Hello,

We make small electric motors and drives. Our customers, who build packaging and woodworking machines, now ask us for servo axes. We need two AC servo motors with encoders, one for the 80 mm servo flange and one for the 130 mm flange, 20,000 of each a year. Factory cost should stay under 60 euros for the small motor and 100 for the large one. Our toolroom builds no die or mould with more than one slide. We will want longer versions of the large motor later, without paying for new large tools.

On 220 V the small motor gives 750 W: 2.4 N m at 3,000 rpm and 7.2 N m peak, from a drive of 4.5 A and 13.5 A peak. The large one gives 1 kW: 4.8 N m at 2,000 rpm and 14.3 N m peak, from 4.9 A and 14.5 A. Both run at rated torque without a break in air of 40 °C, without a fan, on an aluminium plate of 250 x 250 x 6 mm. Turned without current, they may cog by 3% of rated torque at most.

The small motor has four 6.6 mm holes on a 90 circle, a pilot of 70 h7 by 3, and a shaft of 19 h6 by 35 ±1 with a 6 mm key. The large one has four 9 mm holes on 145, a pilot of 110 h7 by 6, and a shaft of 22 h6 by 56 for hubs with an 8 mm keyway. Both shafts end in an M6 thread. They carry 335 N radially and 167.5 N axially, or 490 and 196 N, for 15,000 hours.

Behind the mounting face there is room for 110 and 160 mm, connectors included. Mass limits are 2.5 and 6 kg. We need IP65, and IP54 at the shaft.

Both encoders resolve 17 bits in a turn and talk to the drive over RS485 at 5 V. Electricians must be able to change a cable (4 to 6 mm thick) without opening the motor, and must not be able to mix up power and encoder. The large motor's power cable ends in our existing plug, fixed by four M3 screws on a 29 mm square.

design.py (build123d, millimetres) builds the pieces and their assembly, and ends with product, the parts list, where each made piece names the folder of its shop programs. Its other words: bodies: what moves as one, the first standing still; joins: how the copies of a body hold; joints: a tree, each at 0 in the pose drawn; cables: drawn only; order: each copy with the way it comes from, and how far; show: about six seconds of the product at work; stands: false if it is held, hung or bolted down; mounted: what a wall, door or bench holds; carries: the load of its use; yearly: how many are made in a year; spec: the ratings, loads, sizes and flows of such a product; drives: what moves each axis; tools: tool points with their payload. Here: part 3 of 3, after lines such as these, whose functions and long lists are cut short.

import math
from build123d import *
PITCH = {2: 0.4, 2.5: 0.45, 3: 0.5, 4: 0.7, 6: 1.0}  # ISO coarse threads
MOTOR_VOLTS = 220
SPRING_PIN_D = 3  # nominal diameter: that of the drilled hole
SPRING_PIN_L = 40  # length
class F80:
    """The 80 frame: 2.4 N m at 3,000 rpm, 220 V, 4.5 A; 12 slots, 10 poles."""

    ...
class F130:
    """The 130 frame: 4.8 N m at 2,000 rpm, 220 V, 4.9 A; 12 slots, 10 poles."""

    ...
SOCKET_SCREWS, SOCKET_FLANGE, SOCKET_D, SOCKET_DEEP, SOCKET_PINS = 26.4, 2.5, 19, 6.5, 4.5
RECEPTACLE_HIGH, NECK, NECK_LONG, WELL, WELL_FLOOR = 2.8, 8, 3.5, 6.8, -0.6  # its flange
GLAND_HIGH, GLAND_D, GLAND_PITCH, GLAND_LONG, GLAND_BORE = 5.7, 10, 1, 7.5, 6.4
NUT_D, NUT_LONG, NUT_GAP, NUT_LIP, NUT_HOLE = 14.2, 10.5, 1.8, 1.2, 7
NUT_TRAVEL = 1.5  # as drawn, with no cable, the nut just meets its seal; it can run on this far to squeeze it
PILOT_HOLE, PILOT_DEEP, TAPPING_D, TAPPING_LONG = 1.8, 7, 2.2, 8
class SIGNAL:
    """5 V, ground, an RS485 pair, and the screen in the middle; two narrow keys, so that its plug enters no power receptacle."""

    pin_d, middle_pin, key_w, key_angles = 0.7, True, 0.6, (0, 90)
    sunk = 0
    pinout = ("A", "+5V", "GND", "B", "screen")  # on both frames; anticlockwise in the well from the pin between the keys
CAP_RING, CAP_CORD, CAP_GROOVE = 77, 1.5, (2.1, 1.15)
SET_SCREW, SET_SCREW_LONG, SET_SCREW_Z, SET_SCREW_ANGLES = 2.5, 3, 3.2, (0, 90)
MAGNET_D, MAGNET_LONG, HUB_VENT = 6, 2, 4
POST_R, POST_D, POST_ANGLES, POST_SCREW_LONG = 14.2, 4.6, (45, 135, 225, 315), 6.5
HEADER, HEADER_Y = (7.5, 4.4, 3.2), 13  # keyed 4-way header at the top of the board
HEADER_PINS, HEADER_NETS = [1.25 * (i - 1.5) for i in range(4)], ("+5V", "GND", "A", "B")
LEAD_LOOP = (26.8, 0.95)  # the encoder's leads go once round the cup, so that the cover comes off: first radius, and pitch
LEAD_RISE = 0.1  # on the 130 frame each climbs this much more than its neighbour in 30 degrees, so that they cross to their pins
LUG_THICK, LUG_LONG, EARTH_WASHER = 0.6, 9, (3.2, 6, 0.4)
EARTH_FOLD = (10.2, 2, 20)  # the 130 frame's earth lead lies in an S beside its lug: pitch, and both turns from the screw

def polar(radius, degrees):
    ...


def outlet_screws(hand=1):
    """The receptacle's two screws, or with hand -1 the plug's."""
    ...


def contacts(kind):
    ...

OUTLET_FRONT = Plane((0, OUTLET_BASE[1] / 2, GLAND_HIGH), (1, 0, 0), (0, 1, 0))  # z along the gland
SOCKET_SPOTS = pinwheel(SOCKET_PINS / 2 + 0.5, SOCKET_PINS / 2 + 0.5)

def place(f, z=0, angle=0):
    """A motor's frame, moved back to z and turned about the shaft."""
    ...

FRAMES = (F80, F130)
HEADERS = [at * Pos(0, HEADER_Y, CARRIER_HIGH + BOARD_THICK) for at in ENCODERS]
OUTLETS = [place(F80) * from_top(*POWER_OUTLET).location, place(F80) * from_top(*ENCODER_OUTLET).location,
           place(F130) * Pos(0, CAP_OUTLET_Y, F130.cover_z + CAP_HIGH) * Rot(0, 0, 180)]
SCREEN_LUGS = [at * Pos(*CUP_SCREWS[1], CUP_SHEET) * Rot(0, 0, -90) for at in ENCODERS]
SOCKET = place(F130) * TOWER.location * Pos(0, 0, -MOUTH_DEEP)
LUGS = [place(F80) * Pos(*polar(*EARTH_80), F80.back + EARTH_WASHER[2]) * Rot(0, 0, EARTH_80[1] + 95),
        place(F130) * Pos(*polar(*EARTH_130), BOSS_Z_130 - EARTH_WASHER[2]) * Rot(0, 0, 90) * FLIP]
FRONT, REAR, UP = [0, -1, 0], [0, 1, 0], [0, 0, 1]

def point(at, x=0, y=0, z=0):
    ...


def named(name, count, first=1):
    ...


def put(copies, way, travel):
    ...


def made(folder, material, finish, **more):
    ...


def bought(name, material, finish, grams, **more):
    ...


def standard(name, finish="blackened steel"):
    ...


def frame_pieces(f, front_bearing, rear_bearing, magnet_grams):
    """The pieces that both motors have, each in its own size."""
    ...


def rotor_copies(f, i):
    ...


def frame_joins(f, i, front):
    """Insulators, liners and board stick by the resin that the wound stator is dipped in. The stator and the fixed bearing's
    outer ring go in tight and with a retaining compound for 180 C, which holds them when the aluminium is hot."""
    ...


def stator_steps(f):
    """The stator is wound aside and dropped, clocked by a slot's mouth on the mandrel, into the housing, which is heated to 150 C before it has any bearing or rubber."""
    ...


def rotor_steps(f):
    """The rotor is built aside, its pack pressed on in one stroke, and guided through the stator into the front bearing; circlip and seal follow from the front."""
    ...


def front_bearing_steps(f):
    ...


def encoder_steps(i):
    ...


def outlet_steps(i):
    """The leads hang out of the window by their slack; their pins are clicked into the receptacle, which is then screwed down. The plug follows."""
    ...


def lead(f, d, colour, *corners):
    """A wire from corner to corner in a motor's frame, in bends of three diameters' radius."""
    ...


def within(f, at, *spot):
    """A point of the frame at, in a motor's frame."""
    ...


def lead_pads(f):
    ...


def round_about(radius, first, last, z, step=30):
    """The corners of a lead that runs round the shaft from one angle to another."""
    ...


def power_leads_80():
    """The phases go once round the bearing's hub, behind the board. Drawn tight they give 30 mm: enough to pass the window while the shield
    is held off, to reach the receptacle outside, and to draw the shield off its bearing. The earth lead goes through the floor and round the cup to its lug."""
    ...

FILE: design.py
def power_leads_130():
    """The phases swing in round the bearing's hub, which leaves enough lead to wire the socket outside its tower.
    The earth lead's lug is fast by then, so that lead is folded: it gives more than the phases, and is the last to come taut."""
    f, (u, v, w), inner = F130, lead_pads(F130), F130.rear_hub_d / 2 + 3.5
    first, third, second, earth = [within(f, SOCKET, *spot, -SOCKET_DEEP - 1) for spot in SOCKET_SPOTS]
    pitch, near, far = EARTH_FOLD
    fold = [within(f, LUGS[1], along, -runs * pitch, 1.5) for along, runs in ((LUG_LONG, 2), (near, 2), (near, 1), (far, 1), (far, 0), (LUG_LONG, 0))]
    return [lead(f, 1.6, "red", third, (third.X, inner + 3.5, third.Z), (u.X + 6, inner + 3.5, third.Z), u + (1.5, -4, 3.6), u),
            lead(f, 1.6, "white", second, (second.X, inner, second.Z), (v.X + 10, inner, first.Z + 2.5), v + (3, -4, 4), v),
            lead(f, 1.6, "black", first, (first.X, inner, first.Z), (w.X + 12, inner, first.Z), w + (4.5, -2, 3.6), w),
            lead(f, 1.6, "green", earth, (earth.X, inner + 3.5, earth.Z), *fold)]


def encoder_leads(f, header, outlet, lug):
    """From the keyed plug out through the shield cup's window, once round the cup, and into the receptacle; the plug passes both windows.
    The screen goes the other way round, from its lug under a screw of the cup."""
    ways, leads = dict(zip(SIGNAL.pinout, contacts(SIGNAL))), []
    *pins, screen = [within(f, outlet, *ways[net], SIGNAL.sunk - NECK_LONG) for net in (*HEADER_NETS, "screen")]
    for i, (colour, x, pin) in enumerate(zip(("red", "black", "blue", "yellow"), HEADER_PINS, pins)):
        start, r = within(f, header, x, HEADER[1] / 2 + 1, HEADER[2] / 2), LEAD_LOOP[0] + (3 - i) * LEAD_LOOP[1]
        rise = 0 if f is F80 else (i + 1) * LEAD_RISE
        loop = [(*polar(r / polar(1, 15)[0], 75 - 30 * k), start.Z + rise * k) for k in range(11)]
        foot = Vector(pin.X, max(pin.Y, LEAD_LOOP[0]), loop[-1][2])
        end = [(pin.X, r + 1, pin.Z)] if f is F80 else [foot + (-6, 0, 0), foot, pin + (0, 0, -2)]
        leads.append(lead(f, 0.8, colour, start, (start.X, r, start.Z), *loop, *end, pin))
    start = [within(f, lug, LUG_LONG + run, 0, 1.5) for run in (0, 2)]
    if f is F80:
        end = [*round_about(LEAD_LOOP[0], 225, 435, screen.Z - 3.5), (screen.X + 5, LEAD_LOOP[0], screen.Z - 3), (screen.X, LEAD_LOOP[0] - 0.5, screen.Z)]
    else:
        under = screen + (0, 0, -6.3)  # over the other leads, and under the cover's bosses
        end = [*round_about(LEAD_LOOP[0] + 4, 225, 405, under.Z), under + (12, 0.5, 0), under]
    return [*leads, lead(f, 0.8, "grey", *start, *end, screen)]


POWER_RECEPTACLE = "servo motor power receptacle, 3 poles and earth, crimp pins, keyed, two M2 nuts, 250 V 15 A"
POWER_INSERT = "servo motor power plug insert, 3 poles and earth, crimp contacts 0.5 mm2, keyed, 250 V 15 A"
SIGNAL_RECEPTACLE = "encoder receptacle, 4 ways and screen, crimp pins, keyed, two M2 nuts, 50 V 2 A"
SIGNAL_INSERT = "encoder plug insert, 4 ways and screen, crimp contacts 0.2 mm2, keyed, 50 V 2 A"
PLUG_THREADS = [{"male": False, "d": 2, "pitch": PITCH[2], "from": [*at, RECEPTACLE_HIGH], "to": [*at, 0]} for at in outlet_screws(-1)]
SOCKET_NAME = "motor power socket insert, 3 poles and earth, keyed, 400 V 20 A"
GLAND = "cable gland M10 x 1, cap nut and sealing ring, cable 4 to 6 mm, nylon"

product = {
    "name": "AC servo motors with 17-bit encoder, 80 and 130 frame",
    "yearly": 20000,
    "pieces": {
        "Housing 80": made("housing_80", "aluminium A380", "aluminium"),
        "Rear shield 80": made("rear_shield_80", "aluminium A380", "aluminium"),
        "Cover 80": made("cover_80", "PA6-GF30 V0", "black plastic"),
        "Cover gasket": made("cover_gasket", "rubber NBR", "black rubber"),
        **frame_pieces(F80, ("ball bearing 6004-2RS, 20 x 42 x 12, dynamic load rating 9.9 kN or more", 21, 48), ("BEARING 6201", 11, 26), 9),
        "Wave washer 80": bought("wave spring washer for bearing 6201, 31.6 x 26.4 x 0.4, 3.2 free, 50 N at 1.6", "spring steel", "bright steel", 0.744, flexible=True),
        "Oil seal 80": bought("rotary shaft seal 20 x 34 x 5, type B (steel case), nbr", "rubber", "steel", 7),
        "Body screw": standard(f"ISO4762 M{F80.screw}x{F80.screw_long}"),
        "Cover screw": standard("ISO4762 M3x10"),

        # painted black as cast; mounting face, pilot and fits are masked and stay bright
        "Flange 130": made("flange_130", "aluminium A380", "aluminium", inside="black paint"),
        "Housing 130": made("housing_130", "aluminium 6063-T6", "black paint"),
        "Rear shield 130": made("rear_shield_130", "aluminium A380", "black paint"),
        "Cover 130": made("cover_130", "PA6-GF30 V0", "black plastic"),
        "Cover ring": standard(f"ORING {CAP_RING}x{CAP_CORD}", "black rubber"),
        **frame_pieces(F130, ("ball bearing 6006-2RS, 30 x 55 x 13", 38, 78), ("BEARING 6202", 14, 31), 19.5),
        "Wave washer 130": bought("wave spring washer for bearing 6202, 34.6 x 29 x 0.4, 3.4 free, 60 N at 1.7", "spring steel", "bright steel", 0.878, flexible=True),
        "Oil seal 130": bought("rotary shaft seal 30 x 47 x 7, type AS, nbr", "rubber", "black rubber", 15.8),
        "Key screw": standard("ISO4762 M3x8"),
        "Cover screw 130": standard("ISO4762 M3x8"),
        "Stator pin": bought(f"slotted spring pin ISO 8752 {SPRING_PIN_D} x {SPRING_PIN_L}, heavy duty, 6.32 kN", "spring steel", "oiled spring steel", 1.3, flexible=True),
        "Flange screw": standard(f"ISO4762 M{F130.screw}x{F130.screw_long}"),
        "Shield screw": standard(f"ISO4762 M{F130.screw}x{F130.rear_screw_long}"),
        "Power socket": bought(SOCKET_NAME, "pa66", "black plastic", 3.5),
        "Power socket pin": bought(SOCKET_NAME, "brass, gold plated", "gold", 0.09),
        "Socket screw": standard("ISO4762 M2x6"),

        "Magnet hub": made("magnet_hub", "brass C360", "brass"),
        "Encoder magnet": bought(f"encoder magnet NdFeB N35SH, {MAGNET_D} x {MAGNET_LONG}, two poles, diametrically magnetised, 150 C, nickel plated", "neodymium", "nickel", 0.42),
        "Set screw": standard(f"ISO4026 M{SET_SCREW}x{SET_SCREW_LONG}"),
        "Encoder carrier": made("encoder_carrier", "PBT-GF30 V0", "black plastic"),
        "Carrier screw": standard("ISO4762 M3x6"),
        "Encoder board": made("encoder_board", "FR4", "green plastic"),
        "Board screw": standard(f"TAPPING {TAPPING_D}x{POST_SCREW_LONG}", "zinc steel"),
        "Encoder header": bought("board header 4 ways, 1.25 pitch, side entry, keyed, 50 V 1 A", "pa66", "white plastic", 0.2),
        "Encoder plug": bought("crimp plug 4 ways, 1.25 pitch, keyed, 50 V 1 A", "pa66", "white plastic", 0.1),
        "Shield cup": made("shield_cup", "steel DC01", "zinc steel"),
        "Cup grommet": bought("edge grommet for 0.6 sheet", "rubber", "black rubber", 0.06),
        "Cup screw": standard("ISO4762 M3x5"),
        "Lead bush": bought("cable grommet with one flange, for a hole of 5, 3 long", "rubber", "black rubber", 0.1),
        "Screen lug": bought("bare ring terminal 0.5 mm2, M3", "copper, tinned", "tin", 0.4),
        "Earth washer": bought("serrated lock washer DIN 6798 A 3.2", "spring steel", "zinc steel", 0.06),  # its teeth cut through oxide and paint
        "Earth lug": bought("bare ring terminal 1 mm2, M3", "copper, tinned", "tin", 0.4),
        "Earth screw": standard("ISO4762 M3x5", "zinc steel"),
        "Cable outlet": made("cable_outlet", "PA6-GF30 V0", "black plastic", threads=[
            {"male": True, "d": GLAND_D, "pitch": GLAND_PITCH, "from": point(OUTLET_FRONT.location, z=NUT_GAP), "to": point(OUTLET_FRONT.location, z=GLAND_LONG)}]),
        "Outlet gasket": made("outlet_gasket", "rubber NBR", "black rubber"),
        "Power receptacle": bought(POWER_RECEPTACLE, "pa66", "black plastic", 1, threads=PLUG_THREADS),
        "Terminal pin": bought(POWER_RECEPTACLE, "brass, gold plated", "gold", 0.09),
        "Terminal insert": bought(POWER_INSERT, "pa66", "black plastic", 0.35),
        "Terminal contact": bought(POWER_INSERT, "phosphor bronze, gold plated", "gold", 0.09),

        "Encoder receptacle": bought(SIGNAL_RECEPTACLE, "pa66", "black plastic", 1, threads=PLUG_THREADS),
        "Encoder pin": bought(SIGNAL_RECEPTACLE, "brass, gold plated", "gold", 0.05),
        "Encoder insert": bought(SIGNAL_INSERT, "pa66", "black plastic", 0.35),
        "Encoder contact": bought(SIGNAL_INSERT, "phosphor bronze, gold plated", "gold", 0.06),
        "Plug screw": standard("ISO4762 M2x4"),
        "Gland seal": bought(GLAND, "rubber", "black rubber", 0.2),
        "Gland nut": bought(GLAND, "pa66", "black plastic", 1, threads=[{"male": False, "d": GLAND_D, "pitch": GLAND_PITCH, "from": [0, 0, NUT_TRAVEL], "to": [0, 0, NUT_LONG - NUT_LIP]}]),
        "Power outlet screw": standard("ISO4762 M2x6"),
        "Encoder outlet screw": standard(f"TAPPING {TAPPING_D}x{TAPPING_LONG}"),
    },
    "bodies": {"frame": ["Housing 80-1", "Housing 130-1"], "rotor 80": rotor_copies(F80, 1), "rotor 130": [*rotor_copies(F130, 2), "Key screw-1"]},
    # Every screw in metal goes in with medium thread locker, the earth screws with their washers instead; no join says so
    # Magnets and stators are glued along all their laminations; the joins name the first
    "joins": [*frame_joins(F80, 1, "Housing 80-1"), ["Key 80-1", "Shaft 80-1", "press"], ["Lead bush-1", "Rear shield 80-1", "press"],
              *frame_joins(F130, 2, "Flange 130-1"), ["Stator pin-1", "Housing 130-1", "press"], ["Stator pin-1", "Stator lamination 130-1", "press"],
              *[[f"Cup grommet-{i}", f"Shield cup-{i}", "snap"] for i in (1, 2)],
              *[[insert, outlet, "press"] for insert, outlet in zip(["Terminal insert-1", *named("Encoder insert", 2)], named("Cable outlet", 3))]],
    "joints": [{"name": f"shaft {f.name}", "type": "hinge", "on": "frame", "moves": f"rotor {f.name}", "at": list(f.axis_at), "axis": FRONT} for f in FRAMES],
    # Speeds are the rated ones; the 80 frame runs on to 6,000 rpm at less torque.
    "drives": [{"joint": "shaft 80", "by": ["Coil 80-1", "Magnet 80-1"], "rated": 2.4, "peak": 7.2, "speed": 3000 * 6, "brake": False},
               {"joint": "shaft 130", "by": ["Coil 130-1", "Magnet 130-1"], "rated": 4.8, "peak": 14.3, "speed": 2000 * 6, "brake": False}],
    "tools": [{"on": "Shaft 80-1", "at": point(place(F80), z=F80.key_z), "payload_kg": 34}, {"on": "Shaft 130-1", "at": point(place(F130), z=F130.key_z), "payload_kg": 50}],
    # Each motor has its own drive in a cabinet, which holds the mains fuse, limits the current and its heating, and stops the motor:
    # it ramps down, drops the enable and opens the mains contactor. The cables to the drive belong to it. Each is passed through the gland
    # of its plug, crimped to the plug's contacts on the bench, and the insert pressed home; two screws then take plug and cable off the sealed motor.
    # Power, 80 frame: 3 x 220 V from the inverter, 4.5 A rated and 13.5 A peak; plug, power receptacle, three 0.5 mm2 PTFE leads, connection board, coils, star point.
    # Power, 130 frame: 3 x 220 V, 4.9 A rated and 14.5 A peak; socket in the tower, three 0.75 mm2 PTFE leads, connection board, coils, star point.
    # Earth: the fourth pin of each, by a green lead to a lug under its own screw in the rear shield.
    # Encoders: 5 V, 0.1 A from the drive and one RS485 pair; plug, encoder receptacle, four 28 AWG leads, keyed plug, board, whose regulator gives 3.3 V.
    # The encoder cable's screen: the middle pin, by a grey lead to a lug on the shield cup.
    "cables": [*power_leads_80(), *power_leads_130(), *[wire for ends in zip(FRAMES, HEADERS, OUTLETS[1:], SCREEN_LUGS) for wire in encoder_leads(*ends)]],
    "order": [
        {"put": ["Housing 80-1"]}, *stator_steps(F80), *front_bearing_steps(F80), *rotor_steps(F80), put("Wave washer 80-1", REAR, 15),
        {"group": "shield 80", "steps": [{"put": ["Rear shield 80-1"]}, put("Spigot ring 80-1", FRONT, 8), put("Seat ring 80-1", FRONT, 12), put("Lead bush-1", FRONT, 18)]},
        put("@shield 80", REAR, 30), put(named("Body screw", 4), REAR, 25),
        *outlet_steps(1), *encoder_steps(1), put("Earth washer-1", REAR, 25), put("Earth lug-1", REAR, 25), put("Earth screw-1", REAR, 25),
        put("Cover gasket-1", REAR, 25), put("Cover 80-1", REAR, 25), put(named("Cover screw", 4), REAR, 30), *outlet_steps(2),

        put("Flange 130-1", UP, 140), *front_bearing_steps(F130),
        {"group": "housing 130", "steps": [{"put": ["Housing 130-1"]}, *stator_steps(F130), put("Stator pin-1", FRONT, 45),
                                           put("Spigot ring 130-1", FRONT, 8), put("Spigot ring 130-2", REAR, 8)]},
        put("@housing 130", REAR, 30), put(named("Flange screw", 4), FRONT, 30), *rotor_steps(F130), put("Key screw-1", [1, 0, 0], 15), put("Wave washer 130-1", REAR, 15),
        {"group": "shield 130", "steps": [{"put": ["Rear shield 130-1"]}, put("Seat ring 130-1", FRONT, 25), put("Earth washer-2", FRONT, 25), put("Earth lug-2", FRONT, 25), put("Earth screw-2", FRONT, 30)]},
        put("@shield 130", REAR, 40), put(named("Shield screw", 4), REAR, 45),
        put(["Power socket-1", *named("Power socket pin", 4)], UP, 20), put(named("Socket screw", 2), UP, 20), *encoder_steps(2),
        {"group": "cover 130", "steps": [{"put": ["Cover 130-1"]}, put("Cover ring-1", FRONT, 5)]}, put("@cover 130", REAR, 30), put(named("Cover screw 130", 4), REAR, 35),
        *outlet_steps(3),
    ],
    "show": [{"move": {"shaft 80": 90, "shaft 130": 90}, "seconds": 0.8}, {"move": {"shaft 80": 270, "shaft 130": -90}, "seconds": 1},
             {"move": {"shaft 80": 1440, "shaft 130": -720}, "seconds": 2.4, "steady": True}, {"move": {"shaft 80": 0, "shaft 130": 0}, "seconds": 1.8}],
    "carries": [{"on": ["Shaft 80-1"], "newtons": 335}, {"on": ["Shaft 130-1"], "newtons": 490}],
    "stands": False,
    "mounted": ["Housing 80-1", "Flange 130-1"],
    "spec": {
        "grams": 2050 + 5300,
        "volts": MOTOR_VOLTS, "watts": 750 + 1000,
        "ip": 65,  # with cables in the glands and the plug on the tower; the shaft's exit is IP54
        "mates": [["Housing 80-1", f"PCD {F80.bolt_circle}"], ["Flange 130-1", f"PCD {F130.bolt_circle}"], ["Shaft 80-1", "M6"], ["Shaft 130-1", "M6"]],
        "loads": [{"joint": "shaft 80", "newton_metres": 7.2}, {"joint": "shaft 130", "newton_metres": 14.3},
                  {"on": "Shaft 80-1", "newtons": 167.5, "way": REAR, "at": point(place(F80), z=-F80.shaft_out)},
                  {"on": "Shaft 130-1", "newtons": 196, "way": REAR, "at": point(place(F130), z=-F130.shaft_out)}],
    },
}
